Our customers are job shops that turn repeat shafts and flanges on hand lathes and cannot find enough turners.
We want to offer them an enclosed flat bed CNC lathe that one operator loads and sets.

1. Work up to 40 kg, the heavier pieces loaded by hoist: shafts up to 650 mm long, with 550 mm turned in one holding; collars up to 200 mm across on long work; flanges up to 350 mm across. Bar of 55 mm must pass through the spindle.
2. Rough 60 mm steel bar at 80 cm³ a minute. Spindle speed at least 1,800 rpm.
3. Finished diameters repeat within 0.03 mm over a shift.
4. Rapid moves of at least 7 m/min along the work and 5 m/min across it.
5. A part takes up to three tools, with no operator action between them.
6. It must take what customers own: chucks with A2-6 backs, Morse 4 centres, tool shanks of 25 x 25 mm.
7. Loading opening at least 650 mm wide. Nobody may reach the turning work, also after a power failure. Safety to ISO 23125.
8. At least 80 litres of coolant. One person clears the chips without tools, from the 1.2 m aisle behind the machine.
9. Supply: 380 V three-phase, 25 A fuses.
10. At most 2,750 mm long, 1,800 mm deep and 2,200 mm high, and 2,700 kg dry.
11. 300 machines a year, at a works cost of no more than 18,000 euros.
12. We run a general machine works with turning, milling, grinding, gear cutting, sheet metal, welding, coating and assembly. Foundries, forges, moulders, extruders, spring makers and electronics assemblers supply us.

---

**What the cut asks of the spindle**

Steel takes about 2,500 N per mm² of chip, so 80 cm³ a minute needs 3.3 kW. At 150 m/min that is 1,330 N, or 40 N m on a 60 mm bar. A 5.5 kW inverter motor gives 36 N m. Pulleys of 140 and 200 mm make this 51 N m at the spindle, and 2,000 rpm with the motor at about 2,860.

The motor can briefly give 75 N m at the spindle, which is 2,500 N at the bar's surface. I size the carriage and tool post for that, and the feeds for 1,500 N.

The alternative is a gearbox. The full 2,500 N at the rim of a 350 mm flange would take 437 N m, nearly nine times what the belts give. It would add shafts, gears and an oil bath for a few large parts. The cost aim decides for four V-belts, and large flanges get light cuts.

The spindle is forged 42CrMo4, bored 65 mm, with the A2-6 nose. Roller bearings on tapered seats carry it at both ends, and two angular contact bearings in front take the thrust.

**Getting the tool to the far end of the shaft**

If saddle and tailstock shared one pair of ways, the saddle's wing would meet the tailstock's foot. The wing ends 313 mm to the right of the cutting edge, but the centre's point, with the quill fully out, stands only 237 mm before the foot. The tool would stop 76 mm short.

So the saddle is H-shaped and runs on the outer vee and flat, and the tailstock has its own inner pair. Its 220 mm sole passes through the 236 mm gap between the wings. The slide, 185 mm to the right of the edge, now comes up to the foot, and the tool passes the point.

**Where the feed screws push**

The long screw lies in front of the bed, 165 mm from the edge that turns a 60 mm bar. Behind the bed it would be about 225 mm away, and a 1,500 N feed would twist the saddle with 340 N m instead of 250. On a 200 mm collar it would be 440 N m instead of 140.

The long servo gives 7.5 N m on a 10 mm lead, about 4,200 N after losses. The cross servo gives 6 N m on 5 mm, about 6,700 N. The ways are hardened and ground, and the saddle slides on PTFE liners. A taper gib takes up the cross slide's play.

**One motor to unlock, turn and lock the tools**

A four-sided block takes plain 25 mm shanks, with their edges at spindle height. It needs to be freed, turned and held hard. A hydraulic clamp would need a power pack, and a second motor more wiring on a moving slide.

Instead, a 120 W motor drives a 50:1 worm and a left-hand Tr40 x 6 screw. Turning 240 degrees lifts a toothed ring by 4 mm. A sprung pin then drops into a notch in the screw's disc, and the screw carries the block round. When the motor reverses, a pawl stops the block and the ring locks again.

The tool's edge lies 147 mm from the post's axis, and the block can tip about its 81 mm ring. A 2,500 N cut therefore needs 2,500 x (147 - 81) / 81 = 2,040 N of hold-down. The ring's springy flange should give about 3,500 N, an estimate still to be tested.

**A base that holds the motor and the tank**

As solid iron blocks, base and bed would weigh 4.0 and 1.4 t, so the mass limit makes both hollow. The base is one grey iron casting of 2,265 x 640 x 380 mm with walls of about 25 mm. Mineral casting has about a third of iron's stiffness. With 75 mm each for floor and deck, only 230 mm would remain for a motor that stands 261 mm tall.

Chips fall between the bed's ribs through an 820 x 475 mm hole into two perforated trays. These cover the coolant tank and pull out to the rear, so nothing has to pass through the front beam.

**Doors that let a hoist in**

The guarded opening is about 1,410 mm long. A single door over it, slid left, would stand almost 500 mm past the machine's end and break the length limit. Two doors share one pair of rails, and the left one parks over the headstock. Their skins run over the top, so an open door also clears the way for a hoist.

Springs shoot the guard locks, and power only draws them back at standstill.

The right end has no door. With the tailstock right back, its handle would stand 40 mm outside a flat panel, so a sheet steel cover 70 mm deep is welded over a hole there. A door would need a third guard lock, yet the handwheel can be reached from the front, with the right door slid left. For work up to 650 mm long, wheel and handle stay within this 760 mm gap. With a shaft still on the hoist, the door stops short of the sling, and about 300 mm stay open at the wheel.

**Making 300 a year**

- Base, bed, headstock, saddle and tailstock are sand cast in iron. The volume pays for patterns but not for dies. Draft, core holes and machining stock follow from this.
- Guards, cabinet and tank are laser cut and folded, mostly from 1.9 mm steel, so they need no press tools.
- Face teeth are milled, nitrided and ground. Nitriding, and hardening the ways, need an outside heat treater, still to be found.
- Motors, drives, controller, ball screws, bearings, belts, chuck, door locks and pumps are bought. The servo drives run on 220 V, so the 380 V supply calls for a transformer.

**Order of assembly**

1. Set the base on its pads, slide in the motor and bolt on the bed.
2. Fit the headstock with its spindle, align it, then ream its dowels through into the bed.
3. Align the long screw to the ways and dowel it. Add saddle, cross slide and tool post.
4. Slide on the tailstock and fit the chuck.
5. Add tray, cabinet, head cover, splash guard and roof.
6. Roll both doors in from the right, then close that end and seal the pan.
7. Add skirts and tank. Most wires and hoses go in earlier, with the parts they serve.

**Check against the brief**

1. Work: met. There are 830 mm from jaws to centre, and the edge covers 646 mm from the jaws. The slide clears 240 mm, the saddle's wings 390 mm, and the bore is 65 mm. Work of 40 kg puts 390 N on roller bearings that carry over 100 kN. A flange over 240 mm must stay beside the slide. With 37 mm of tool outside the block, the edge reaches 20 mm past the slide, so thicker rims need a longer hold.
2. Roughing: met by calculation, 40 of 51 N m. Speed: met, 2,000 rpm. On a 350 mm rim the rated torque leaves only 290 N.
3. Repeatability: not shown. At a 60 mm bar, about 130 mm of cross screw lie between bearing and nut, and 10 K of warming there shifts the diameter by 0.03 mm. This drift must be worked out, and compensated if need be, then tested over a shift.
4. Rapids: met, 8 and 6 m/min.
5. Tools: met, four stations. The lock's nip is only 0.06 mm, so the fixed tooth ring must be reground as the teeth wear.
6. Chucks, centres and shanks: met, with an A2-6 nose, a Morse 4 quill and 35 mm slots.
7. Opening: met, 760 mm. Access: not yet met. The doors stay locked without power, and the right end is closed, with a welded cover round the tailstock's handle. But a bar that stands out at the left end turns unguarded, and needs a bar guard. The chip trays need a switch, unless the reach past them proves safe to ISO 13857. ISO 23125 still has to be assessed before release.
8. Coolant: met, about 100 litres at the sight glass. Chips: met, since the 985 mm trays come out within the aisle. The 6 mm passages let through at most 15 l/min at 0.4 bar, less than the pump's 25.
9. Supply: met. Inverter 14 A, transformer 6 A and two small motors 0.9 A make 21 of 25 A.
10. Size: met, 2,516 mm over the cover at the right end, 1,612 and 1,938 mm. Mass: met, about 2,300 kg.
11. Cost: not costed. A priced parts list must be set against the 18,000 euros before release. Belts, the single tool post motor, and the hand-worked chuck and tailstock serve it.

design.py (build123d, millimetres) builds the pieces and their assembly, and ends with product, the parts list, where each made piece names the folder of its shop programs. Its other words: bodies: what moves as one, the first standing still; joins: how the copies of a body hold; joints: a tree, each at 0 in the pose drawn; stops: copies that meet at the end of a range; loops: pins that close a linkage; couples: gears, screws, belts and cables; followers: pushed along until they touch; springs: their two ends; order: each copy with the way it comes from, and how far; show: about six seconds of the product at work; along: threaded on before the wire is fixed; yearly: how many are made in a year; spec: the ratings, loads, sizes and flows of such a product; drives: what moves each axis; tools: tool points with their payload; unit: two parts of one bought reducer or screw; harnesses: wires and cables with their ends, holds and runs, cut to length; tolerances: datums, sizes and fits that matter, by piece. Part 1 of 11:

FILE: design.py
"""Flat bed CNC lathe, 400 swing x 750. Origin: on the floor, under the left end of the sill."""

from functools import cache
from itertools import pairwise
from math import acos, asin, ceil, cos, degrees, dist, floor, pi, radians, sin, sqrt, tan

from build123d import *


RIGHT, LEFT, BACK, FRONT, UP, DOWN = (1, 0, 0), (-1, 0, 0), (0, 1, 0), (0, -1, 0), (0, 0, 1), (0, 0, -1)
ADD, CUT, KEEP, ALL = Mode.ADD, Mode.SUBTRACT, Mode.INTERSECT, (-3000, 3000)

# ---------------------------------------------------------------- main sizes
LENGTH = 2400
AXIS_Y, AXIS_Z = 490, 930  # the spindle's axis
WAY_Z = 710  # top of the flat ways
PLAY = 0.04  # oil film on sliding faces
STOCK, BIG_STOCK, DRAFT, SPOT, BLEND = 4, 6, 1.1, 5, 4  # castings: machining stock, degrees of draft, depth of spot faces, radius at the foot of pads
TIGHT = 0.01  # of a reamed hole on its dowel, and of a ground seat in its bearing
REAMED_ON = 1  # a blind hole is so much deeper than what is pressed into it
CAP_GAP = 0.2  # under the flange of a bearing cap, so that its spigot clamps the outer rings
THREAD_GAP, THREAD_PLAY = 0.25, 0.12  # of trapezoidal threads, at the roots and along the axis
Z_TRAVEL, X_TRAVEL, TAIL_RANGE, QUILL_STROKE = (-410, 240), (-125, 125), (-500, 110), 120  # X: from the swing's rim to a drill holder on the axis
Z_RANGE, X_RANGE = ((low - over, high + over) for (low, high), over in ((Z_TRAVEL, 5), (X_TRAVEL, 3)))  # the stops stand beyond the controller's limits
THIN, T, MEDIUM, THICK, PLATE = 1.21, 1.9, 2.66, 3.04, 6.35  # stock sheet
LONG_BEND = 5  # inner radius of the longest folds, in a die of 25

# Base and bed; y is counted from the spindle's axis
BASE_X, BASE_HALF, BASE_Z, BASE_WALL = (120, 2385), 320, (40, 420), 25
BASE_FLOOR, BASE_DECK = BASE_Z[0] + BASE_WALL, BASE_Z[1] - 30
TUNNEL_X = (980, 1880)  # for the tank
FEET = [(x, y) for x in (215, 885, 2185) for y in (-265, 265)]
FOOT_TOP, PAD_SEAT = 85, 20
NICHE_HALF, NICHE_BACK, NICHE_TOP, NICHE_WALL = 55, 225, 230, 20  # at the levelling bolts
MOTOR_DOOR, BELT_HOLE, TUNNEL_FRONT, TUNNEL_TOP = 203, ((190, 295), (-120, 120)), -230, 340
CHIP_HOLE, DRIP_EDGE = ((1020, 1840), (-205, 270)), 12  # the edge hangs so wide and deep round the hole, inside the chip trays' rims
HAND_HOLES, CORE_HOLES = [((320, 640), (100, 300)), ((1940, 2080), (125, 325))], [((700, 900), (-140, 140)), ((2010, 2210), (-140, 140))]
BEAM_POCKETS, BEAM_POCKET_HALF = (1150, 1430, 1710), 128  # between the ribs of the front beam; the posts at its ends feed the heavy corners of the deck
BASE_PADS = [((124, 170), 60), ((222, 318), 120), ((642, 668), 120), ((722, 800), 205), ((2230, 2278), 60), *(((x - 18, x + 18), 345) for x in (1200, 1500, 1800))]  # x and lower end, on the rear wall
LIFTING_D, LIFTING_HOLES = 70, [(850, 298), (2185, 298)]  # with the front skirt off, bars of 65 pass the motor, and under tray and cabinet
BED_X, BED_HEAD_END, BED_HEAD_HALF, BED_WALL = (310, 2350), 900, 200, 125
WAY_HALF, WAY_GAP, WAY_UNDER = 170, 60, 683
VEE_Y, VEE_HALF, TAIL_VEE_Y, TAIL_VEE_HALF = -148, 20, 80, 14
BED_RIBS, RIB_FOOT, RIB_TOP, RIB_HALF = [1015 + 240 * k for k in range(6)], 440, 630, 11.5
RIB_HOLE_D, RIB_HOLE_Z, RIB_BOSS_HALF = 80, 520, 24
BED_FOOT, WAY_START, VEE_START, BED_PAD, CLAMP_WAY, WAY_CORNER = 30, 910, 950, 130, 95, 1.5
BED_DECK, BED_LUGS, BUFFER_D, BUFFER_THREAD = 30, (1940, 2300), 30, 17
Z_STOP, Z_BUFFER_LENGTH, Z_BUFFER_Y = (50, 33, 60), 20, -18  # the saddle's stop blocks

# Headstock and spindle; x is counted from the face of the nose
NOSE_X, SPINDLE_BORE = 925, 65
HEAD_X, HEAD_HALF, HEAD_TOP, HEAD_FOOT = (-595, -45), 150, 160, 35
FRONT_ROLLER_X, THRUST_X, REAR_ROLLER_X = -87, (-121, -145), -590
ROLLER_WIDTH, ROLLER_TAPER, SETTING_RING = 37, 1 / 12, 6  # each roller bearing is driven up its taper as far as its setting ring
SPINDLE_END, FRONT_THREAD, NOSE_FLANGE, NOSE_LENGTH, SOCKET_D, SOCKET_DEPTH = -760, (-187, -163), (165, 25), 14, 70, 100
TOOTHED_X, PULLEY_X, PULLEY_WIDTH = -640, -720, 80
BELT_X = [17.5 + 15 * k for k in range(4)]
MOTOR_PULLEY_D, SPINDLE_PULLEY_D, TOOTHED_TEETH, TOOTHED_D = 140, 200, 72, 113.45
HUB_BORE, MOTOR_BORE, TOOTHED_WIDTH, TOOTH_GAP, ENCODER_RIM = 85.03, 38, 25, 3.2, (-41, -21)
MOTOR_X, MOTOR_Z, MOTOR_HEIGHT, MOTOR_PLATE = NOSE_X + PULLEY_X + PULLEY_WIDTH, 240, 132, 15.88
ENCODER_Y = 215
NOSE_TAPER, NOSE_CIRCLE, NOSE_SLOPE = 106.375, 133.4, tan(radians(7.125))  # A2-6
CHUCK_D, CHUCK_LENGTH, WORK_D, WORK_X, WORK_OUT, JAW_BITE = 250, 105, 60, (85, 295), 70, 0.02

# Carriage; x is counted from the middle of the cross slide
SADDLE_X, WING_X, SADDLE_Y, SADDLE_TOP = 1566, (-185, 228), (-278, 240), 775
LINER = 1.5
SADDLE_UNDER = WAY_Z + PLAY + LINER
GROOVE_APEX = WAY_Z + VEE_HALF + (PLAY + LINER) * sqrt(2)
SLIDE_HALF, SLIDE_Y, SLIDE_TOP = 100, (-330, 180), 810
SLIDE_COVER_LAP, SLIDE_COVER_END = 28, 385  # the cover stays outside the swing over the slide when that is drawn right back
DOVETAIL_HALF, DOVETAIL_TOP, DOVETAIL_LEAN = 70, 792, tan(radians(30))
GIB_THIN, GIB_TAPER, GIB_END, GIB_HEAD, GIB_TRAVEL = 6, 0.01, 94, 8, 16
TROUGH_HALF, TROUGH_FLOOR = 40, 732
APRON_X, APRON_FRONT, APRON_BACK, APRON_Z = (-176, 138), -288, -245, (533, 727)
Z_BRACKET_X, Z_SCREW_Y, Z_SCREW_Z, Z_FAR_END, Z_MOTOR_FACE = 2010, 295, 598, -1066, 150
Z_SUPPORT_X = (Z_FAR_END - 29, Z_FAR_END + 11)  # an end cover, the floating bearing and a shaft seal
Z_LID, Z_LID_SEAT = ((38, 128), (-39, 39)), -42  # over the coupling's window
Z_PAD, Z_NUT_X, Z_HOUSING = 65, 1580, 100
X_SCREW_Z, X_NUT_Y, X_HOUSING, X_MOTOR_FACE = 762, 70, 50, 125
X_BRACKET_TOP, SLIDE_RELIEF = 30, (74, SADDLE_Y[1] - X_RANGE[1] - 6, 795)  # half width, front and ceiling of the room in which the slide passes over the bracket
X_BLOCK_Y = X_NUT_Y - X_HOUSING + X_RANGE[0]
STANDPIPE_AT, JUNCTION_AT, JUNCTION_SOCKETS, POST_SOCKET = (116, 222), (220, SADDLE_Y[1], 745), [(42, 30, 48), (-14, 30, 48)], (24, 66, 8)
GROOVE_X, GROOVE_WIDTH, GROOVE_FLOOR, GROOVE_BEND = 48, 16, 799, 45  # for the tool post's wires

# Tool post; z is counted from the top of the cross slide
POST_Y, POST_HALF, POST_BASE = 303, 83, 50
TOOL_SHANK, SLOT_HEIGHT, SLOT_DEPTH, BLOCK_TOP = 25, 35, 30, 155
SLOT_FLOOR = AXIS_Z - SLIDE_TOP - TOOL_SHANK
TOOL_SCREW_ROW = 68
WORM_MODULE, WORM_D, WHEEL_TEETH, WHEEL_Z, WORM_Z = 2, 26, 50, (19, 37), 28
WORM_Y, WORM_HALF, BACKLASH = -(WORM_D + WORM_MODULE * WHEEL_TEETH) / 2, 20, 0.2
POST_BASE_X, POST_MOTOR_FACE = (-85, 100), 196
LOCK_Z, LOCK_LIFT, LOCK_PITCH, LOCK_TEETH, LOCK_PINS = (60, 84), 4, 6, 12, 30
LOCK_D, LOCK_THREAD, CEILING, TOOTH_HALF, TOOTH_HIGH, TOOTH_BANDS = 138, 40, LOCK_Z[1] + LOCK_LIFT + 0.5, 4, 3, [(76, 90), (122, 136)]
LOCK_HUB, LOCK_RIM, TOOTH_RING_D, OUTER_RING_D, RING_TOP, SLEEVE_D = 90, LOCK_Z[0] + 2.5, 110, 162, LOCK_Z[0] - 0.3, 38
DISC_Z, DISC_D, UNLOCKED = (40, 50), 70, 360 * LOCK_LIFT / LOCK_PITCH  # the lifting screw's clutch disc
CLUTCH_D, CLUTCH_TIP, CLUTCH_DROP, CLUTCH_HEAD = 10, 7, 4, 3
DISC_NOTCH, DISC_ROOT, DISC_CORNER, DISC_PLAY = 5, 24, 2, 0.3  # depth, inner end and corner of the disc's notch, and the pin's play in it
CLUTCH_RAMP = radians(40)  # of the pin's cone and the notch's ramp
CLUTCH_COIL, CLUTCH_SPRING, CLUTCH_ROOM = (14, 2.2), 41, 14.5  # outside and wire; length when locked; bore
TOOTH_RELIEF = 1.587
RING_NIP = 0.06  # the outer ring's teeth stand so much higher than the fixed ones; the lock ring's flange springs by it, and holds the block down with 3500 N
PAWL_D, PAWL_R, PAWL_LENGTH, PAWL_SPRING, PAWL_DROP, PAWL_ROOM = 8, 62, 30, 30, 2.5, 8.5
NOTCH_HALF, NOTCH_Y, NOTCH_DEEP, NOTCH_FLOOR = 5, (-PAWL_D / 2, 8), 4.9, 3.175
PAWL_COIL, PAWL_TOP = (7.8, 1.2), POST_BASE - PAWL_DROP + PAWL_LENGTH + PAWL_SPRING  # outside and wire; end of the bore
SEAL_Z, SEAL_D, SEAL_CORD = 53.2, 106, 2.5

# Tailstock; x is counted from its nose, z from the spindle's axis
TAIL_X, TAIL_LENGTH, TAIL_FOOT_X, TAIL_SOLE_TOP = 1870, 320, 42, -185
QUILL_D, QUILL_X, QUILL_KEY_X, QUILL_LOCK_X, QUILL_PITCH = 60, (-20, 268), 60, 26, 4
ECCENTRIC_X, ECCENTRIC_Z, ECCENTRIC_THROW, LEVER_LEAN, LEVER_SWING = 180, -110, 2, -20, 60
CLAMP_HALF, CLAMP_THICK = 40, 19
CROSS_KEY_X, CROSS_KEY, CROSS_KEY_Z, SET_OVER = 250, (160, 20, 20), TAIL_SOLE_TOP - 14, 0.75  # the body is set across the sole along this key

# Guards: sections in y, z along their outer faces
SKIRT_Z, SILL_Z, GUTTER_Z, ROOF_Z, ROOF_LIP = (60, 378), 521, 470, 1422, (735, 1472)
FRAME_BACK, REAR_Y, GUARD_END, GUARD_FOOT = 985, 1310, 2270, 765
HOOD_FRONT, HOOD_END = -56, 930
HOOD = [(96, GUTTER_Z), (96, 612), (HOOD_FRONT, 706), (HOOD_FRONT, 1320), (55, ROOF_Z)]
TRAY = [(0, 345), (0, SILL_Z), (42, SILL_Z), (42, GUTTER_Z), (140, GUTTER_Z), (185, BASE_Z[1] + T), (245, BASE_Z[1] + T)]
GUARD = [(FRAME_BACK, ROOF_Z), (REAR_Y, 1380), (REAR_Y, 810), (805, BASE_Z[1])]
GUARD_CORNER_Z = BASE_Z[1] + (FRAME_BACK - GUARD[3][0]) * (GUARD[2][1] - GUARD[3][1]) / (GUARD[2][0] - GUARD[3][0])
PARTITION_X = NOSE_X + HEAD_X[1]
KICK, KICK_Z = 20, (190, 218)  # the step in the skirt
HATCH_Y, HATCH_Z, HATCH_GAP = (212, 740), (435, 1248), 3
FRONT_HATCH_X, FRONT_HATCH_Z = (280, 698), (845, 1177)
HATCH_LATCH, FRONT_LATCH, CABINET_LATCH = (258, 840), (645, 1015), (80, 940)
HATCH_RIM, TONGUE_ROOM, SENSOR_REACH, SENSOR_TIP, SENSOR_GAP = 30, 75, 20, 10, 2  # behind the hatches
FLAP_D, FLAP_PIVOT, FLAP_DROP, FLAP_GRIP = 205, 1046, 85, 4.5
BORE_TUBE, BORE_TUBE_X = (104, 2), (T, NOSE_X + SPINDLE_END + 8)  # outside and wall
STRIP, STRIP_PRESS = (20, 3), 1  # rubber along the partition's foot
BEAD = 6  # of sealant along the seams of the coolant pan
WHEEL_COVER_X, WHEEL_COVER_HALF = (LENGTH, LENGTH + 70), 150  # round the handle of the tailstock, which stands 40 out when that is right back
REAR_HATCH_X, REAR_HATCH_Z, REAR_HATCH_SEAM = (1300, 2060), (850, 1222), 981
COVER_LAP, COVER_GASKET, COVER_SEAM, COVER_RIM = (28, 20), 1.5, 1, 16  # of the rear covers
CABINET_END, CABINET_FRONT, CABINET_Z, CABINET_LIP = 882, 850, (SKIRT_Z[1], 1505), 40
REAR_DUCT_END, REAR_DUCT_FRONT, REAR_DUCT_Z, REAR_DUCT_LEAN = 1750, 1230, (1247, 1350), 30
LAMP_X, LAMP_Y, LAMP_Z, LAMP_D, LAMP_EAR = (950, 1450), 890, ROOF_Z - 36, 50, (26, 3)
CONDUIT_D, CONDUITS = 25.7, [(1715, 80), (1700, 30)]  # x, and the way up the duct's face
SIDE_GLAND, FLOOR_GLAND, DECK_GLAND = (950, 430), (340, 930), (2100, 280)  # for the Z servo and the main motor
CABINET_MIDDLE, VENT_Z, SWITCH_Z = 1070, (532, 1360), 953
SPACER_D, SPACER_LENGTH = 25, 18
PANEL_Y = CABINET_FRONT + T + SPACER_LENGTH + MEDIUM  # face of the mounting plate
PANEL_X, DIN_Z, DUCT_HALF, DUCT_DEPTH, DUCT_SLOTS = 430, (1030, 850, 670), (310, 200), 60, 30  # middle of the plate, its rails, level and upright wire ducts and the pitch of their slots
DUCT_Z, UPRIGHT_X = [z + 85 for z in DIN_Z], (PANEL_X - DUCT_HALF[0] - 22, PANEL_X + DUCT_HALF[0] + 22)
BREAKER_X, CONTROL_BREAKER_X, EARTH_BAR_X, SERVO_BREAKER_X, SUPPLY_X = (190, 250, 310, 370), 430, 520, 587, 670
CONTACTOR_X, MONITOR_X, SAFETY_X = (*BREAKER_X, 143), 408, 460
CAGE, CAGE_FOOT = (370, 104, 46), 22  # over the braking resistor
BOARD_SIZE, BOARD_THICK, BOARD_SOCKET_X, BOARD_HOLES, STANDOFF = (200, 70), 1.6, 72, [(x, y) for x in (-95, 0, 95) for y in (-30, 30)], 16
BOARD_TERMINALS = {"J1": (60, 1), "J3": (-30, 1), "J4": (-60, 1), "J5": (60, -1), "J6": (-60, -1)}  # along the board, and upper or lower edge
VENT, BIG_VENT, FLOOR_FAN_AT, DOOR_FILTER_AT = 92, 172, (120, 1130), (CABINET_END / 2, 1340)
LOOP_GLANDS = (1230, 1425), (1040, 1522)  # of the control box's conduit, in the cabinet and in the door's duct
ROOF_LANE, TIE_BAR_RISE, TIE_MOUNT_RISE = 926, 16, 5
HINGE_REACH = 7  # from a weld-on hinge's axis to its welded face
HATCH_HINGE = (T + HINGE_REACH, HATCH_Y[1] - 15)
FRONT_HINGE = (FRONT_HATCH_X[0] + 15, HOOD_FRONT + T + HINGE_REACH)
CABINET_DOOR_X, CABINET_DOOR_Z, CABINET_DOOR_Y = (20, CABINET_END - 20), (CABINET_Z[0] + 15, CABINET_Z[1] - 15), REAR_Y + 20
DOOR_SEAL, DOOR_SEAL_GAP = (12, 6), 4  # wide and thick; under the rim of the shut door
CABINET_HINGE, CABINET_HINGE_Z = (CABINET_DOOR_X[1] + HINGE_REACH, REAR_Y + HINGE_REACH), (CABINET_DOOR_Z[0] + 160, CABINET_DOOR_Z[1] - 160)
KEEPER, LATCH_PLAY = 7.94, 0.3
TONGUE_DEPTH = T + KEEPER + LATCH_PLAY  # behind the outer face of a hatch

# Sliding doors; x is counted from each door's left edge
LEFT_DOOR_X, LEFT_DOOR_WIDTH, RIGHT_DOOR_X, RIGHT_DOOR_WIDTH = 147, 802, 1712, 633
DOOR_EDGE = 3  # the rubber between the doors
DOOR_TRAVEL = RIGHT_DOOR_X - LEFT_DOOR_X - LEFT_DOOR_WIDTH - DOOR_EDGE
SHUT_X = (LEFT_DOOR_X + DOOR_TRAVEL, RIGHT_DOOR_X)
DOOR_FRONT, DOOR_KNEE, DOOR_TOP, DOOR_BACK, DOOR_RIB = -102, 48, 1480, 790, 30
DOOR = [(DOOR_KNEE, 490), (DOOR_KNEE, 582), (DOOR_FRONT, 677), (DOOR_FRONT, 1343), (DOOR_KNEE, DOOR_TOP), (DOOR_BACK, DOOR_TOP), (DOOR_BACK, 1430)]
WINDOW_Z, WINDOW_PITCH, WINDOW_CELL, PANE = 1046, (102, 77.5), (92, 68), (550, 420, PLATE)
HANDLE_LENGTH, HANDLE_Y, HANDLE_Z, HANDLE_HIGH, HANDLE_ROUND = 605, (-168, -146), 796, 38, 6
HANDLE_POSTS, HANDLE_POST_WIDTH, HANDLE_POST_Z, ROLLER_PAD = 200, 34, (-27, 13), 7.94
RAIL_Y, RAIL_TOP, LOWER_ROLLER_Z, UPPER_ROLLER_Z, ROLLER_INSET = 66, 487, 503, 1451, 80
UPPER_ROLLER_OUT, UPPER_ROLLER_WIDTH = 20, 18
RAIL_LIP_Y, RAIL_LIP_TOP, UPPER_GROOVE = DOOR_BACK + UPPER_ROLLER_OUT - UPPER_ROLLER_WIDTH / 2, 1438, 3.6  # the upper rollers' grooves ride on this lip of their rail
ROLLER_GROOVE = 7.5  # wide enough for the rail and the scatter of two welded pads
RAIL_BACK = DOOR_BACK + UPPER_ROLLER_OUT + SENSOR_GAP + SENSOR_TIP
RAIL_X, LEDGE_Y, LEDGE_Z, HOOK_PLAY = (LEFT_DOOR_X - 10, LENGTH - 40), (RAIL_Y + PLATE / 2, RAIL_Y + PLATE / 2 + 12), (479, 482), 1  # the doors' ribs hook under the lower rail's ledge
UPPER_ROLLER_D, PANE_SEAT, PANE_GASKET = 32, 7.94, (15, 2)  # the gasket is so wide and thick, and squeezed by a fifth
LIP_FOOT, LIP_BACK, LIP_LAP, LIP_TAB, LIP_TAB_Y, LIP_TAB_Z = 530, 720, 10, 34, (180, 600), (790, 1240)  # the shut doors lap over these lips
SOLENOID, BOLT_D, BOLT_STROKE, BOLT_GAP = (32, 55), 10, 14, 1.5  # guard locks

# Control box; x is counted from its left side
BOX_X, BOX_WIDTH, BOX_FRONT, BOX_BACK, BOX_Z = 1796, 474, -243, 93, (892, 1570)
BOX_SEAM_Y, BOX_SEAM_Z = -219, 1047
BOX_MOUTH, BOX_SEAL = ((10, BOX_WIDTH - 10), (BOX_SEAM_Z + 11, BOX_Z[1] - 10)), (10, 6)  # x and z round the collar; the seal is so wide and thick
DUCT_HAND_HOLE = 80
CONTROL_X, CONTROL_Z, BUTTON_PANEL_Z, BUTTON_Z = (14, 448), (1272, 1506), 1205, 1237
BUTTON_X = (86, 160, 270, 311)
TOWER_AT, DUCT_WIDTH, DUCT_TOP, DUCT_END = (162, -60), 120, 1564, 1100
PENDANT_Y, PENDANT_Z, LEAD_GLAND = -174, (960, 1145), (35, -195)
PENDANT_MAGNETS, MAGNET, CORD_D, COIL_D, CORD_INSIDE = [(0, 1000), (0, 1105)], (25, 5), 6, 22, 22
CORD = [(15, 0, 915), (15, 0, 885), (-8, -14, 800), (-48, -16, 733), (-118, -18, 680), (-212, -21, 662), (-302, -21, 678), (-374, -21, 713)]  # from the pendant's back

# Coolant tank
TANK_X, TANK_Y, TANK_Z, TANK_BAFFLE, TANK_LEDGE = (990, 1870), (265, 1240), (BASE_FLOOR, 210), 860, 32
CHIP_TRAY, TANK_LID = (434, 985, 70), ((TANK_X[1], 2070), (1010, TANK_Y[1]))  # the lid covers the pump's well, beside the trays' way out
PUMP_AT = (1980, sum(TANK_LID[1]) / 2)
TANK_PORTS, TANK_SOCKET = [(1050, 88), (1050, 180)], (30, 14)  # drain and sight glass
TANK_LUG, TANK_FEET = (40, 36, 7.94), [(x, TANK_Y[1] + 18) for x in (1130, 1800)]  # under the end that stands out of the base

# ---------------------------------------------------------------- where the modules stand
MACHINE = Location()
BED = Pos(0, AXIS_Y, 0)
NOSE = Pos(NOSE_X, AXIS_Y, AXIS_Z)
MOTOR = Pos(MOTOR_X, AXIS_Y, MOTOR_Z)
ENCODER = NOSE * Pos(HEAD_X[0], ENCODER_Y, 0)
SADDLE = Pos(SADDLE_X, AXIS_Y, 0)
JUNCTION = SADDLE * Pos(*JUNCTION_AT)
Z_DRIVE = Pos(Z_BRACKET_X, Z_SCREW_Y, Z_SCREW_Z)
Z_NUT = Pos(Z_NUT_X, Z_SCREW_Y, Z_SCREW_Z)
Z_STOP_X = (Z_NUT_X - Z_HOUSING + Z_RANGE[0] - Z_BUFFER_LENGTH - Z_STOP[0] / 2, Z_NUT_X + Z_RANGE[1] + Z_BUFFER_LENGTH + Z_STOP[0] / 2)
Z_STOPS = [BED * Pos(x, -BED_WALL, Z_SCREW_Z) * Rot(0, 180 * k, 0) for k, x in enumerate(Z_STOP_X)]
X_DRIVE = SADDLE * Pos(0, SADDLE_Y[1], X_SCREW_Z) * Rot(0, 0, 90)
X_NUT = SADDLE * Pos(0, X_NUT_Y, X_SCREW_Z) * Rot(0, 0, 90)
X_BLOCK = SADDLE * Pos(0, X_BLOCK_Y, X_SCREW_Z) * Rot(0, 0, 90)
POST = Pos(SADDLE_X, POST_Y, SLIDE_TOP)
WORM = POST * Pos(0, WORM_Y, WORM_Z)
Z_COUPLING, X_COUPLING, POST_COUPLING = Z_DRIVE * Pos(61, 0, 0), X_DRIVE * Pos(44, 0, 0) * Rot(90, 0, 0), WORM * Pos(POST_MOTOR_FACE - 50, 0, 0) * Rot(90, 0, 0)
TAIL = Pos(TAIL_X, AXIS_Y, AXIS_Z)
ECCENTRIC = TAIL * Pos(ECCENTRIC_X, 0, ECCENTRIC_Z)
LEFT_DOOR, RIGHT_DOOR, BOX = Pos(LEFT_DOOR_X, 0, 0), Pos(RIGHT_DOOR_X, 0, 0), Pos(BOX_X, 0, 0)
DOORS = [(LEFT_DOOR, LEFT_DOOR_WIDTH), (RIGHT_DOOR, RIGHT_DOOR_WIDTH)]
HANDLES = [door * Pos(width / 2, 0, HANDLE_Z) for door, width in DOORS]
WINDOW = LEFT_DOOR * Pos(LEFT_DOOR_WIDTH / 2, DOOR_FRONT + T, WINDOW_Z)


# ---------------------------------------------------------------- features
WAYS = {"x": RIGHT, "y": BACK, "z": UP}
PLANES = {"x": Plane.YZ, "y": Plane.XZ, "z": Plane.XY}


def both(half, middle=0):
    return middle - half, middle + half


def inset(span, gap=HATCH_GAP):
    return span[0] + gap, span[1] - gap


def polar(radius, angle):
    return radius * cos(radians(angle)), radius * sin(radians(angle))


def circle_of(diameter, count, start=0):
    return [polar(diameter / 2, start + 360 * k / count) for k in range(count)]


def grid(us, vs):
    return [(u, v) for u in us for v in vs]


def spaced(count, pitch, middle=0):
    return [middle + pitch * (k - (count - 1) / 2) for k in range(count)]


def rounded_off(points, radius=2 * T):
    return [(*p, radius) for p in points]


def mirrored(half):
    """A section from its half on the positive side of the first axis."""
    return half + [(-p[0], *p[1:]) for p in half[::-1]]


def facing(at, way, x_dir=None):
    """The place whose z axis points along way."""
    return Plane(origin=at, z_dir=way, x_dir=x_dir).location


def outline(points):
    """A polygon; a third number rounds that corner."""
    with BuildSketch() as sketch:
        Polygon(*[p[:2] for p in points], align=None)
        for p in points:
            if len(p) > 2 and p[2]:
                fillet(sketch.vertices().sort_by_distance((*p[:2], 0))[0], p[2])
    return sketch.sketch


def windows(middles, width, height, radius=0):
    with BuildSketch() as sketch:
        with Locations(*middles):
            if abs(radius * 2 - height) < 1e-6:
                SlotOverall(width, height)
            elif radius:
                RectangleRounded(width, height, radius)
            else:
                Rectangle(width, height)
    return sketch.sketch


def plan(u, v, radius=0):
    """A rectangle between limits."""
    return windows([(sum(u) / 2, sum(v) / 2)], abs(u[1] - u[0]), abs(v[1] - v[0]), radius)


def prism(axis, span, section, mode=ADD):
    """A sketch or polygon across the axis (x: y, z; y: x, z; z: x, y), extruded over the span."""
    sketch = outline(section) if isinstance(section, list) else section
    start = Pos(Vector(WAYS[axis]) * min(span)) * PLANES[axis].location
    extrude(start * sketch, amount=abs(span[1] - span[0]), dir=WAYS[axis], mode=mode)


def block(x, y, z, mode=ADD, radius=0, axis="z"):
    """A box between limits; radius rounds its edges along the axis."""
    span, u, v = {"x": (x, y, z), "y": (y, x, z), "z": (z, x, y)}[axis]
    prism(axis, span, plan(u, v, radius), mode)


def drafted(axis, span, section, parting=0, mode=ADD, edge=0):
    """A prism that has its section at the parting, and narrows by the draft toward the ends of the span; edge rounds these."""
    for far in (end for end in span if end != parting):
        pull = Axis(Vector(WAYS[axis]) * parting, Vector(WAYS[axis]) * (far - parting))
        with BuildPart() as half:
            prism(axis, (parting, far), section)
            draft(half.faces().sort_by(pull)[1:-1], Plane(pull.position, z_dir=pull.direction), DRAFT)
            if edge:
                fillet(half.faces().sort_by(pull)[-1].edges(), edge)
        add(half.part, mode=mode)


def lump(x, y, z, radius, mode=ADD):
    """A box with all its edges rounded."""
    with BuildPart() as box:
        block(x, y, z)
        fillet(box.edges(), radius)
    add(box.part, mode=mode)


def blend(part, radius):
    """Fillets the inside corners that a casting has so far."""
    sides, solid = {}, part.solid()
    for face in part.faces():
        for edge in face.edges():
            sides.setdefault(edge, []).append(face)
    normals = {edge: [face.normal_at(edge @ 0.5) for face in faces] for edge, faces in sides.items() if len(faces) == 2}
    fillet([edge for edge, (a, b) in normals.items() if a.dot(b) < 0.85 and all(solid.is_inside(edge @ 0.5 + (a - b) * way) for way in both(0.2))], radius)


def faced(x=ALL, y=ALL, z=ALL):
    """Machines a casting down to these limits."""
    block(x, y, z, KEEP)


def rounds(axis, span, diameter, middles=((0, 0),), mode=ADD):
    with BuildSketch() as sketch:
        with Locations(*middles):
            Circle(diameter / 2)
    prism(axis, span, sketch.sketch, mode)


def bore(axis, span, diameter, middles=((0, 0),)):
    rounds(axis, span, diameter, middles, CUT)


def hexagon(axis, span, flats, mode=ADD):
    prism(axis, span, circle_of(flats / cos(pi / 6), 6), mode)


def revolved(axis, profile, mode=ADD, ease=0):
    """A profile of (place along the axis, diameter, corner radius), revolved about the axis; ease chamfers its square outer corners."""
    with BuildSketch() as half:
        add(outline([(p[0], p[1] / 2, *p[2:]) for p in profile]))
        points = [Vector(p[0], p[1] / 2) for p in profile] * bool(ease)
        for k, corner in enumerate(points):
            a, b = points[k - 1] - corner, points[(k + 1) % len(points)] - corner
            if corner.Y and len(profile[k]) == 2 and abs(a.dot(b)) < 1e-6 and min(a.length, b.length) > 0.7 and half.face().is_inside(corner + (a.normalized() + b.normalized()) / 10):
                chamfer(half.vertices().sort_by_distance(corner)[0], min(ease, round(min(a.length, b.length) / 2.5, 1)))
    revolve({"x": Plane.XY, "y": Plane.YZ, "z": Plane.ZX}[axis] * half.sketch, Axis((0, 0, 0), WAYS[axis]), mode=mode)


def turned(axis, start, steps, hole=0, mode=ADD, ease=0):
    """A stepped round from start; each step is (diameter, where it ends)."""
    profile = [(start, hole)]
    for diameter, end in steps:
        profile += [(profile[-1][0], diameter), (end, diameter)]
    revolved(axis, profile + [(steps[-1][1], hole)], mode, ease)


def mouth(axis, at, diameter, lead):
    """The lead-in of a bore; lead is negative if the bore runs against the axis."""
    revolved(axis, [(at, 0), (at, diameter + 2 * abs(lead)), (at + lead, diameter), (at + lead, 0)], CUT)


def helical_groove(axis, span, pitch_d, lead, flank, depths, play=0, phase=0):
    """The gap of a worm or trapezoidal thread; a negative lead is left-handed; depths: its limits from the pitch line."""
    pitch, lean = abs(lead), tan(radians(flank))
    gap = outline([(side * (pitch / 4 + play / 2 + h * lean), pitch_d / 2 + h) for side, h in ((-1, depths[1]), (1, depths[1]), (1, depths[0]), (-1, depths[0]))])
    turn = Solid.sweep((Plane.ZX * gap).face(), Wire([Edge.make_helix(pitch, pitch, pitch_d / 2, lefthand=lead < 0)]), is_frenet=True)
    turns = [PLANES[axis].offset((k + phase) * pitch).location * turn for k in range(floor(span[0] / pitch - phase - 0.5), ceil(span[1] / pitch - phase + 0.5))]
    add(turns[::2], mode=CUT)
    add(turns[1::2], mode=CUT)


def screw_thread(axis, span, d, pitch):
    """Tr, left-handed, outside."""
    helical_groove(axis, span, d - pitch / 2, -pitch, 15, (-pitch / 4 - THREAD_GAP, pitch / 4 + THREAD_GAP), THREAD_PLAY)


def nut_thread(axis, span, d, pitch):
    """Tr, left-handed, inside."""
    helical_groove(axis, span, d - pitch / 2, -pitch, -15, (-pitch / 4 - THREAD_GAP, pitch / 4 + THREAD_GAP), THREAD_PLAY, 0.5)


def beside(path, distance):
    """The path moved to its right, with mitred corners."""
    normals = [Vector(b[1] - a[1], a[0] - b[0]).normalized() for a, b in zip(path, path[1:])]
    shifts = [(m + n) * (distance / (1 + m.dot(n))) for m, n in zip([normals[0], *normals], [*normals, normals[-1]])]
    return [(p[0] + s.X, p[1] + s.Y) for p, s in zip(path, shifts)]


def folded(axis, span, path, thickness=T, radius=None):
    """Sheet folded along a path across the axis; the metal lies to the right of the path."""
    radius = radius or thickness
    rights = [(b[0] - a[0]) * (c[1] - b[1]) < (b[1] - a[1]) * (c[0] - b[0]) for a, b, c in zip(path, path[1:], path[2:])]
    near = [0, *(radius + thickness * right for right in rights), 0]
    far = [0, *(radius + thickness * (not right) for right in rights), 0]
    prism(axis, span, [(*p, r) for p, r in zip(path, near)] + [(*p, r) for p, r in zip(beside(path, thickness), far)][::-1])


def flange(axis, span, corner, inward, tip, thickness=T, radius=None):
    """Folds a flange from a flat sheet at its outer corner, with a relief at each end; inward points along the sheet."""
    corner, inward, tip = Vector(corner), Vector(inward), Vector(tip)
    leg, root = (tip - corner).normalized() * thickness, corner + inward * (2.5 * thickness)
    edge = corner - inward * (2 * thickness)
    prism(axis, (span[0] - thickness, span[1] + thickness), [(p.X, p.Y) for p in (root, edge, edge + leg, root + leg)], CUT)
    path = [(p.X, p.Y) for p in (root, corner, tip)]
    folded(axis, span, path if inward.cross(leg).Z > 0 else path[::-1], thickness, radius)


def pan(x, z, face, rim):
    """An upright sheet with its outer face at y = face, and four edges folded to y = rim."""
    inside = face + (T if rim > face else -T)
    block(inset(x, 2.5 * T), (face, inside), inset(z, 2.5 * T))
    for k, way in enumerate((1, -1)):
        flange("z", inset(z, 2.5 * T), (x[k], face), (way, 0), (x[k], rim))
        flange("x", inset(x, 2.5 * T), (face, z[k]), (0, way), (rim, z[k]))


def vee(middle, half, foot, flat=2):
    """The section of a 90 degree way."""
    return [(middle - half, foot), (middle + half, foot), (middle + flat, foot + half - flat), (middle - flat, foot + half - flat)]


# ---------------------------------------------------------------- screws, and the holes that they need
PITCH = {3: 0.5, 4: 0.7, 5: 0.8, 6: 1, 8: 1.25, 10: 1.5, 12: 1.75, 16: 2, 20: 2.5, 24: 3}
CLEARANCE = {3: 3.4, 4: 4.5, 5: 5.5, 6: 6.6, 8: 9, 10: 11, 12: 13.5, 16: 17.5}
CAP_HEAD = {3: 5.5, 4: 7, 5: 8.5, 6: 10, 8: 13, 10: 16, 12: 18, 16: 24}
CAP_KEY = {3: 2.5, 4: 3, 5: 4, 6: 5, 8: 6, 10: 8, 12: 10, 16: 14}
BUTTON_HEAD = {4: (7.6, 2.2, 2.5), 5: (9.5, 2.75, 3), 6: (10.5, 3.3, 4)}
FLATS = {5: 8, 6: 10, 8: 13, 10: 16, 12: 18, 16: 24, 24: 36}
BOLT_HEAD = {10: 6.4, 16: 10, 24: 15}
NUT_HEIGHT = {5: 4.7, 6: 5.2, 8: 6.8, 10: 8.4, 12: 10.8, 16: 14.8, 24: 21.5}
CAP, BUTTON, BOLT, GRUB = "Cap screw", "Button screw", "Hexagon bolt", "Set screw"
STANDARD = {CAP: "ISO4762", BUTTON: "ISO7380", BOLT: "ISO4017", GRUB: "ISO4026"}
CLINCH = {4: ("Clinch nut M4", 5.4, 7.9, 2), 6: ("Clinch nut", 8.7, 11, 4)}  # piece, hole, outside, height
RUN_OUT = 1.6  # pitches of drilled hole under a blind thread
SCREW_SETS, DOWEL_SETS = [], []


class Screws:
    """Like screws of one joint. spots: under the heads, which face way; grip: what they clamp; sunk: depth of the counterbores; nuts_in: the sheet, so thick, that has clinch nuts for them; travel: thread to spare for adjustment."""

    def __init__(self, kind, d, length, frame, way, spots, grip, sunk=0, body="frame", nuts_in=None, thick=T, travel=0):
        self.kind, self.d, self.length, self.grip, self.sunk, self.body, self.nuts_in, self.thick = kind, d, length, grip, sunk, body, nuts_in, thick
        self.piece = f"{kind} M{d}x{length}"
        self.thread_depth, self.counterbore = length - grip + travel + 2 * PITCH[d], sunk and CAP_HEAD[d] + (2 if d > 6 else 1)
        self.places = [frame * facing(spot, way) for spot in spots]
        self.way = [round(c, 6) for c in self.places[0].z_axis.direction]
        before = sum(len(s.places) for s in SCREW_SETS if s.piece == self.piece)
        self.names = [f"{self.piece}-{before + k + 1}" for k in range(len(spots))]
        before = sum(len(s.nuts) for s in SCREW_SETS if s.d == d)
        self.nuts = {f"{CLINCH[d][0]}-{before + k + 1}": place * Pos(0, 0, -grip - thick) * Rot(180, 0, 0) for k, place in enumerate(self.places) if nuts_in}
        SCREW_SETS.append(self)

    def rods(self, frame, diameter, top, bottom):
        return [frame.inverse() * place * Solid.make_cylinder(diameter / 2, top - bottom, Plane.XY.offset(bottom)) for place in self.places]


def core_size(d, pitch=None):
    """The tapping drill."""
    core = d - (pitch or PITCH[d])
    return round(core + 0.01, 1) if core <= 13 else round(2 * core) / 2


def drill(frame, *sets):
    """Clearance holes and counterbores, in a piece that stands at frame."""
    add([rod for s in sets for rod in s.rods(frame, CLEARANCE[s.d], 0, -s.grip)], mode=CUT)
    if counterbores := [rod for s in sets if s.sunk for rod in s.rods(frame, s.counterbore, s.sunk, 0)]:
        add(counterbores, mode=CUT)


def tap(frame, *sets):
    """Tapped holes, or the holes for clinch nuts."""
    holes = [s.rods(frame, CLINCH[s.d][1], -s.grip, -s.grip - s.thick) if s.nuts_in else s.rods(frame, s.d, -s.grip, -s.grip - s.thread_depth) for s in sets]
    add([rod for rods in holes for rod in rods], mode=CUT)


class Dowels:
    """Like dowels of one joint. spots: on the face of the host, which looks along way; seat: how deep they are pressed into it; reach: of their holes in the other piece;
    mate: that piece, if the holes are drilled and reamed through both at assembly, once it is aligned and screwed down."""

    def __init__(self, d, length, frame, way, spots, seat, reach, host, body="frame", mate=None):
        self.mate, self.hole = mate, d - TIGHT * bool(mate)
        self.d, self.length, self.seat, self.reach, self.host, self.body = d, length, seat, reach, f"{host}-1", body
        self.piece, self.places = f"Dowel {d}x{length}", [frame * facing(spot, way) for spot in spots]
        self.way = [round(c, 6) for c in self.places[0].z_axis.direction]
        before = sum(len(s.places) for s in DOWEL_SETS if s.piece == self.piece)
        self.names = [f"{self.piece}-{before + k + 1}" for k in range(len(spots))]
        DOWEL_SETS.append(self)

    rods = Screws.rods


def dowel_seats(frame, *sets):
    add([rod for s in sets for rod in s.rods(frame, s.d - TIGHT, 0, -s.seat - REAMED_ON)], mode=CUT)


def dowel_holes(frame, *sets):
    add([rod for s in sets for rod in s.rods(frame, s.hole, s.reach, 0)], mode=CUT)


class Drilling:
    """A passage for oil or coolant; way points out of its mouth, where it may have a thread (diameter, pitch, depth)."""

    def __init__(self, d, at, way, depth, thread=None):
        self.d, self.at, self.way, self.depth, self.thread, self.place = d, at, way, depth, thread, facing(at, way, BACK if way[0] else RIGHT)


def passages(*drillings):
    add([hole.place * Solid.make_cylinder(d / 2, depth, Plane.XY.offset(-depth)) for hole in drillings for d, *_, depth in filter(None, [(hole.d, hole.depth), hole.thread])], mode=CUT)


def pierce(d, *places):
    """Holes through a sheet."""
    with Locations(*places):
        Cylinder(d / 2, 4 * T, mode=CUT)


def on_x(x, points):
    return [(x, y, z) for y, z in points]


def on_y(y, points):
    return [(x, y, z) for x, z in points]


def on_z(z, points):
    return [(x, y, z) for x, y in points]


def panel_screws(way, spots, nuts_in=None):
    return Screws(BUTTON, 6, 12, MACHINE, way, spots, T, nuts_in=nuts_in)


# Base, bed, headstock, main drive
LEVEL_BOLTS = Screws(BOLT, 24, 100, BED, UP, on_z(PAD_SEAT + 100, FEET), PAD_SEAT + 100 - FOOT_TOP)
BED_SCREWS = Screws(CAP, 16, 55, BED, UP, on_z(BASE_Z[1] + BED_FOOT, grid((370, 595, 820), both(224)) + grid(BED_LUGS, both(192))), BED_FOOT, SPOT)
MOTOR_BOLTS = Screws(BOLT, 10, 30, MOTOR, UP, on_z(15 - MOTOR_HEIGHT, grid((89, 229), both(108))), 15)  # IEC 132S feet
TENSION_BOLTS = Screws(BOLT, 16, 70, MOTOR, UP, on_z(-MOTOR_HEIGHT, grid((70, 290), both(170))), MOTOR_PLATE)
JACK_BOLTS = Screws(BOLT, 16, 70, MOTOR, UP, on_z(BASE_FLOOR + 70 - MOTOR_Z, grid((140, 220), both(170))), 20)
PULLEY_SCREW = Screws(CAP, 12, 25, MOTOR, LEFT, [(-PULLEY_WIDTH - 8, 0, 0)], 8, body="main rotor")
HEAD_SCREWS = Screws(CAP, 16, 60, NOSE, UP, on_z(WAY_Z + HEAD_FOOT - AXIS_Z, grid((-555, -320, -85), both(176))), HEAD_FOOT, SPOT)
HEAD_DOWELS = Dowels(12, 60, NOSE, UP, on_z(WAY_Z - AXIS_Z, [(-500, -176), (-140, 176)]), 25, HEAD_FOOT + SPOT, "Bed", mate="Headstock")  # reamed once a test bar runs true to the ways
LID_SCREWS = Screws(CAP, 8, 20, NOSE, UP, on_z(HEAD_TOP + PLATE, grid((-570, -320, -70), both(136))), PLATE)
FRONT_CAP_SCREWS = Screws(CAP, 8, 20, NOSE, RIGHT, on_x(HEAD_X[1] + 7, circle_of(188, 6)), 7, 9)
REAR_CAP_SCREWS = Screws(CAP, 8, 20, NOSE, LEFT, on_x(HEAD_X[0] - 5, circle_of(166, 6, 30)), 5, 9)
ENCODER_BRACKET_SCREWS = Screws(CAP, 8, 20, NOSE, LEFT, on_x(HEAD_X[0] - PLATE, grid([125], both(22))), PLATE)
ENCODER_SCREWS = Screws(CAP, 4, 12, ENCODER, LEFT, on_x(-PLATE, circle_of(48, 3)), PLATE)  # encoder 58
ENCODER_GRUB = Screws(GRUB, 5, 10, ENCODER, UP, [(-16, 0, 15)], 0, body="encoder")
CHUCK_SCREWS = Screws(CAP, 12, 110, NOSE, RIGHT, on_x(92, circle_of(NOSE_CIRCLE, 6)), 92, 13, "spindle")
BUTTON_AT, *NOSE_HOLES = circle_of(NOSE_CIRCLE, 12, 30)  # one place of the nose holds the drive button
DRIVE_BUTTON_SCREW = Screws(CAP, 6, 16, NOSE, RIGHT, on_x(-1, [BUTTON_AT]), 9, 7, "spindle")

# Feed drives and carriage
Z_BRACKET_SCREWS = Screws(CAP, 12, 40, Z_DRIVE, FRONT, on_y(Z_PAD - 20, grid((20, 90), both(60))), 20, SPOT)
Z_SUPPORT_SCREWS = Screws(CAP, 12, 40, Z_DRIVE, FRONT, on_y(Z_PAD - 20, grid([Z_SUPPORT_X[0] + 13], both(60))), 20, SPOT)
Z_STOP_SCREWS = Screws(CAP, 12, 35, BED, FRONT, on_y(-BED_WALL - 20, grid(Z_STOP_X, both(16, Z_SCREW_Z))), 20, Z_STOP[1] - 20)
Z_CAP_SCREWS = Screws(CAP, 6, 16, Z_DRIVE, LEFT, on_x(-4, circle_of(76, 4, 45)), 4, 6)
Z_LID_SCREWS = Screws(CAP, 5, 12, Z_DRIVE, FRONT, on_y(Z_LID_SEAT - COVER_GASKET - T, grid(inset(Z_LID[0], 14), inset(Z_LID[1], 6))), COVER_GASKET + T)
Z_MOTOR_SCREWS = Screws(CAP, 8, 25, Z_DRIVE, RIGHT, on_x(Z_MOTOR_FACE + 12, circle_of(145, 4, 45)), 12)  # servo 130
Z_NUT_SCREWS = Screws(CAP, 8, 30, Z_NUT, RIGHT, on_x(14, [polar(39, a + b) for a in (90, 270) for b in (-45, -15, 15, 45)]), 14, body="saddle")  # ball nut 40
Z_COUPLING_SCREWS = Screws(CAP, 6, 20, Z_COUPLING, FRONT, on_y(-7, grid((11, 55), [19])), 8, 22, "z screw")
X_COUPLING_SCREWS = Screws(CAP, 4, 12, X_COUPLING, FRONT, on_y(-4, grid((8, 42), [14])), 5, 16, "x screw")
Z_COVER_X = range(1000, 2000, 320)
Z_COVER_SCREWS = Screws(BUTTON, 6, 12, BED, FRONT, on_y(-BED_WALL - THIN, grid(Z_COVER_X, [671])), THIN)
KEEPER_SPAN = both(-WING_X[0])  # at the buffer the front keeper ends 14 short of the long screw's bracket
KEEPER_X, HOUSING_MIDDLE = (-160, -115, 115, 160), Z_NUT_X - Z_HOUSING / 2 - SADDLE_X
FRONT_KEEPER_SCREWS = Screws(CAP, 8, 70, SADDLE, UP, on_z(WAY_UNDER + 55, grid(KEEPER_X, [-182])), 55, 40, "saddle")
REAR_KEEPER_SCREWS = Screws(CAP, 8, 70, SADDLE, UP, on_z(WAY_UNDER + 55, grid(KEEPER_X, [182])), 55, 40, "saddle")
APRON_SCREWS = Screws(CAP, 12, 50, SADDLE, UP, on_z(APRON_Z[1] + 30, grid((-140, 120), (-250, -215))), 30, 40, "saddle")  # beside the slide, clear of the oil passages
APRON_NUT_SCREWS = Screws(CAP, 10, 35, SADDLE, FRONT, on_y(APRON_BACK - 18, grid(spaced(3, 24, HOUSING_MIDDLE), [560])), 18, SPOT, "saddle")
APRON_COVER_SCREWS = Screws(CAP, 6, 12, SADDLE, FRONT, on_y(APRON_FRONT - T, grid((APRON_X[0] + 12, APRON_X[1] - 12), (APRON_Z[0] + 12, APRON_Z[1] - 12))), T, body="saddle")
WIPER_SCREWS = [Screws(BUTTON, 5, 12, SADDLE, way, on_x(x, grid(both(14, VEE_Y), [742]) + grid(both(16, 144), [726])), 5, body="saddle") for way, x in ((LEFT, WING_X[0] - 5), (RIGHT, WING_X[1] + 5))]

# Dowels keep the feed screws in line and take their thrust. Bracket and support are scraped and shifted until the long screw runs true to the ways, then apron and housing until the nut runs free; only then are they reamed
Z_BRACKET_DOWELS = Dowels(8, 40, Z_DRIVE, FRONT, on_y(Z_PAD, grid([55], both(62))), 16, 23, "Bed", mate="Z bracket")
Z_SUPPORT_DOWELS = Dowels(8, 40, Z_DRIVE, FRONT, on_y(Z_PAD, grid([Z_SUPPORT_X[1] - 10], both(68))), 16, 23, "Bed", mate="Z end support")
APRON_DOWELS = Dowels(8, 60, SADDLE, UP, on_z(APRON_Z[1], grid((-160, 120), [-274])), 14, SADDLE_TOP + 1 - APRON_Z[1], "Apron", "saddle", "Saddle")
HOUSING_DOWELS = Dowels(8, 40, SADDLE, FRONT, on_y(APRON_BACK, grid(both(40, HOUSING_MIDDLE), [556])), 16, 20, "Z nut housing", "saddle", "Apron")
X_DOWELS_AT, X_DOWEL_SLOT = grid(both(56), [-17.5]), 10  # the motor flange bars a reamer here, so the second dowel stands in a slot that points at the first
X_BRACKET_DOWELS = Dowels(8, 40, X_DRIVE, RIGHT, on_x(0, X_DOWELS_AT), 20, 16, "Saddle", "saddle")

# Way oil: a gallery runs through the saddle; metering plugs feed vee, flat and dovetail from it, and a tube the long nut
G1_8, G3_8, METER_THREAD = (9.73, 0.907, 9), (16.66, 1.337, 13), (6, 1, 6)  # diameter, pitch, depth
GALLERY_X, GALLERY_Z, OIL_LINES, OIL_CROSS = 68, 760, [(-42, 783), (42, 783), (92, 765)], (-303, 762)
OIL_IN_Y, OIL_OUT_Y, NUT_FEED_Y, FLAT_Y = 215, -165, -275, 144
OIL_PLUGS = Screws(GRUB, 8, 10, SADDLE, FRONT, on_y(SLIDE_Y[0], OIL_LINES), 0, body="saddle")
CROSS_PLUG = Screws(GRUB, 8, 10, SADDLE, RIGHT, [(WING_X[1] - 2, *OIL_CROSS)], 0, body="saddle")

RISER_PLUGS = Screws(GRUB, 8, 10, SADDLE, DOWN, [(x, OIL_CROSS[0], APRON_Z[1]) for x, _ in OIL_LINES[:2]], 0, body="saddle")
GALLERY_PLUG = Screws(GRUB, 16, 16, SADDLE, FRONT, [(GALLERY_X, SLIDE_Y[0], GALLERY_Z)], 0, body="saddle")
LONG_DRILLINGS = [Drilling(8, (GALLERY_X, SLIDE_Y[0], GALLERY_Z), FRONT, OIL_IN_Y + 3 - SLIDE_Y[0]), Drilling(6, (WING_X[1] - 2, *OIL_CROSS), RIGHT, WING_X[1] + 2 - OIL_LINES[0][0]),
                  *(Drilling(5, at, FRONT, OIL_OUT_Y + 3 - SLIDE_Y[0]) for at in on_y(SLIDE_Y[0], OIL_LINES))]
RISERS = [Drilling(5, (x, OIL_CROSS[0], APRON_Z[1]), DOWN, z + 1 - APRON_Z[1]) for x, z in OIL_LINES[:2]]
METERS = [*(Drilling(5, (GALLERY_X, y, z), DOWN, GALLERY_Z - z, METER_THREAD) for y, z in ((VEE_Y, GROOVE_APEX), (FLAT_Y, SADDLE_UNDER))),
          *(Drilling(5, (x, OIL_OUT_Y, top), UP, top - z, METER_THREAD) for (x, z), top in zip(OIL_LINES, (DOVETAIL_TOP - 1, DOVETAIL_TOP - 1, SADDLE_TOP - 1)))]
OIL_INLET, NUT_FEED = (Drilling(5, (GALLERY_X, y, z), DOWN, GALLERY_Z - z, G1_8) for y, z in ((OIL_IN_Y, SADDLE_UNDER), (NUT_FEED_Y, APRON_Z[1])))
NUT_INLET, OIL_PUMP_PORT = Drilling(4, (-20, 0, -65), DOWN, 46, G1_8), Drilling(4, (GUARD_END + 14, 1055, 1170), FRONT, 15, G1_8)
OILER_D, OILER_LENGTH, X_OILER, TAIL_OILERS = 8, 8, -30, (200, 300)  # ball oilers
COOLANT_PORTS = [Drilling(12, (*STANDPIPE_AT, z), way, 35, G3_8) for z, way in ((SADDLE_UNDER, DOWN), (SADDLE_TOP, UP))]

# Cross feed
X_BLOCK_SCREWS = Screws(CAP, 8, 60, X_BLOCK, UP, on_z(16, grid([-12], both(28))), 46, 10, "saddle")
X_STOP_PINS = Dowels(12, 28, SADDLE, UP, on_z(TROUGH_FLOOR, grid(both(32), [X_NUT_Y + X_RANGE[1] + 6])), 16, 0, "Saddle", "saddle")  # the nut's flange passes between them
TROUGH_DRAINS = [Drilling(16, (0, y, TROUGH_FLOOR), UP, TROUGH_FLOOR - SADDLE_UNDER) for y in (-30, 30, 215)]  # between the ways and behind them
X_BRACKET_SCREWS = Screws(CAP, 8, 30, X_DRIVE, RIGHT, on_x(16, grid(both(56), (-35, 0))), 16, body="saddle")
X_CAP_SCREWS = Screws(CAP, 5, 16, X_DRIVE, LEFT, on_x(-8, grid(both(20), both(19))), 8, body="saddle")
X_MOTOR_SCREWS = Screws(CAP, 8, 25, X_DRIVE, RIGHT, on_x(X_MOTOR_FACE + 12, circle_of(130, 4, 45)), 12, body="saddle")
X_NUT_SCREWS = Screws(CAP, 6, 20, X_NUT, RIGHT, on_x(10, [polar(25.5, a + b) for a in (0, 180) for b in (-45, 0, 45)]), 10, body="cross slide")  # ball nut 25
X_HOUSING_SCREWS = Screws(CAP, 8, 20, X_NUT, UP, on_z(SLIDE_TOP - 9 - X_SCREW_Z, grid((-41, -22), both(26))), 8.5, 9, "cross slide")
GIB_SCREW = Screws(CAP, 6, 35, SADDLE, BACK, [(92, GIB_END + GIB_HEAD, 784)], GIB_HEAD + GIB_TRAVEL, body="cross slide", travel=GIB_TRAVEL)
GIB_JACK = Screws(GRUB, 5, 25, SADDLE, BACK, [(82, GIB_END - GIB_TRAVEL + 25, 782)], 25 - GIB_HEAD - GIB_TRAVEL, body="cross slide")
SLIDE_COVER_SCREWS = Screws(BUTTON, 6, 12, SADDLE, UP, on_z(SLIDE_TOP + T, grid(both(84), [SLIDE_Y[1] - SLIDE_COVER_LAP / 2])), T, body="cross slide")
JUNCTION_SCREWS = Screws(CAP, 5, 16, JUNCTION, BACK, on_y(5, grid([-70], both(18))), 5, body="saddle")

# Tool post
POST_LEDGE = -POST_HALF - 10  # the front screws stand before the block, the rear ones come free with it turned half a station
POST_SCREWS = Screws(CAP, 10, 50, POST, UP, on_z(36, grid(both(72), (POST_LEDGE, 70))), 36, 14, "cross slide")
POST_DOWELS = Dowels(8, 60, POST, UP, on_z(0, grid(both(48), [POST_LEDGE])), 11, POST_BASE, "Cross slide", "cross slide", "Post base")
CENTRE_POST_SCREWS = Screws(CAP, 5, 16, POST, DOWN, on_z(5.5, circle_of(119, 4, 45)), 2.5, 5.5, "cross slide")
TOOTH_RING_SCREWS = Screws(CAP, 5, 12, POST, UP, on_z(POST_BASE + 4.5, circle_of(92, 6, 15)), 4.5, 5.5, "cross slide")
TOOTH_RING_DOWELS = Dowels(6, 16, POST, UP, on_z(POST_BASE, circle_of(92, 2, 45)), 7, RING_TOP - POST_BASE, "Post base", "cross slide")
PULL_DOWELS, PULL_THREAD = sorted({(s.d, s.length) for s in DOWEL_SETS if s.mate}), {8: (5, 8), 12: (6, 12)}
OUTER_RING_SCREWS = Screws(CAP, 5, 12, POST, DOWN, on_z(RING_TOP - 4, circle_of(149, 8, 22.5)), 4, RING_TOP - 4 - POST_BASE + RING_NIP / 2, "tool block")
ADAPTER_SCREWS = Screws(CAP, 6, 20, WORM, RIGHT, on_x(POST_BASE_X[1] + 10, grid(both(31), both(13))), 10, body="cross slide")
POST_MOTOR_SCREWS = Screws(CAP, 6, 16, WORM, LEFT, on_x(POST_MOTOR_FACE - 8, circle_of(104, 4, 45)), 8, body="cross slide")
POST_COUPLING_SCREWS = Screws(CAP, 3, 8, POST_COUPLING, FRONT, on_y(-3, grid((6, 30), [9])), 4, 10, "worm")
POST_CAP_SCREWS = Screws(CAP, 4, 12, POST, UP, on_z(BLOCK_TOP + 4, circle_of(98, 4, 45)), 4, body="tool block")
TOOL_SCREWS = [(Rot(0, 0, 90 * side) * Pos(TOOL_SCREW_ROW * k / 3, TOOL_SCREW_ROW, 0)).position for side in range(4) for k in (-3, -1, 1)]

# Tailstock
SOLE_SCREWS = Screws(CAP, 12, 40, TAIL, UP, on_z(TAIL_SOLE_TOP + 22, grid((75, 290), (-82, 94))), 22, 13, "tailstock")
SET_OVER_SCREWS = [Screws(GRUB, 8, 30, TAIL, way, [(CROSS_KEY_X, way[1] * (CROSS_KEY[0] / 2 + 30), TAIL_SOLE_TOP - 8)], 0, body="tailstock") for way in (FRONT, BACK)]  # against the ends of the cross key
QUILL_NUT_SCREWS = Screws(CAP, 5, 20, TAIL, RIGHT, on_x(QUILL_X[1] + 10, circle_of(45, 3, 90)), 10, body="quill")
TAIL_CAP_SCREWS = Screws(CAP, 6, 20, TAIL, RIGHT, on_x(TAIL_LENGTH + 8, circle_of(76, 4, 45)), 8, 7, "tailstock")
ECCENTRIC_SCREW = Screws(CAP, 8, 16, ECCENTRIC, FRONT, [(0, -46.2, 0)], 4, body="clamp lever")

# Guards
ENDS = (19, LENGTH - 19)
TRAY_SCREWS = Screws(CAP, 8, 16, MACHINE, UP, on_z(BASE_Z[1] + T, grid(range(200, 2300, 410), [220])), T)
GUARD_FOOT_SCREWS = Screws(CAP, 8, 16, MACHINE, UP, on_z(BASE_Z[1] + T, grid(range(950, 2350, 450), [782])), T)
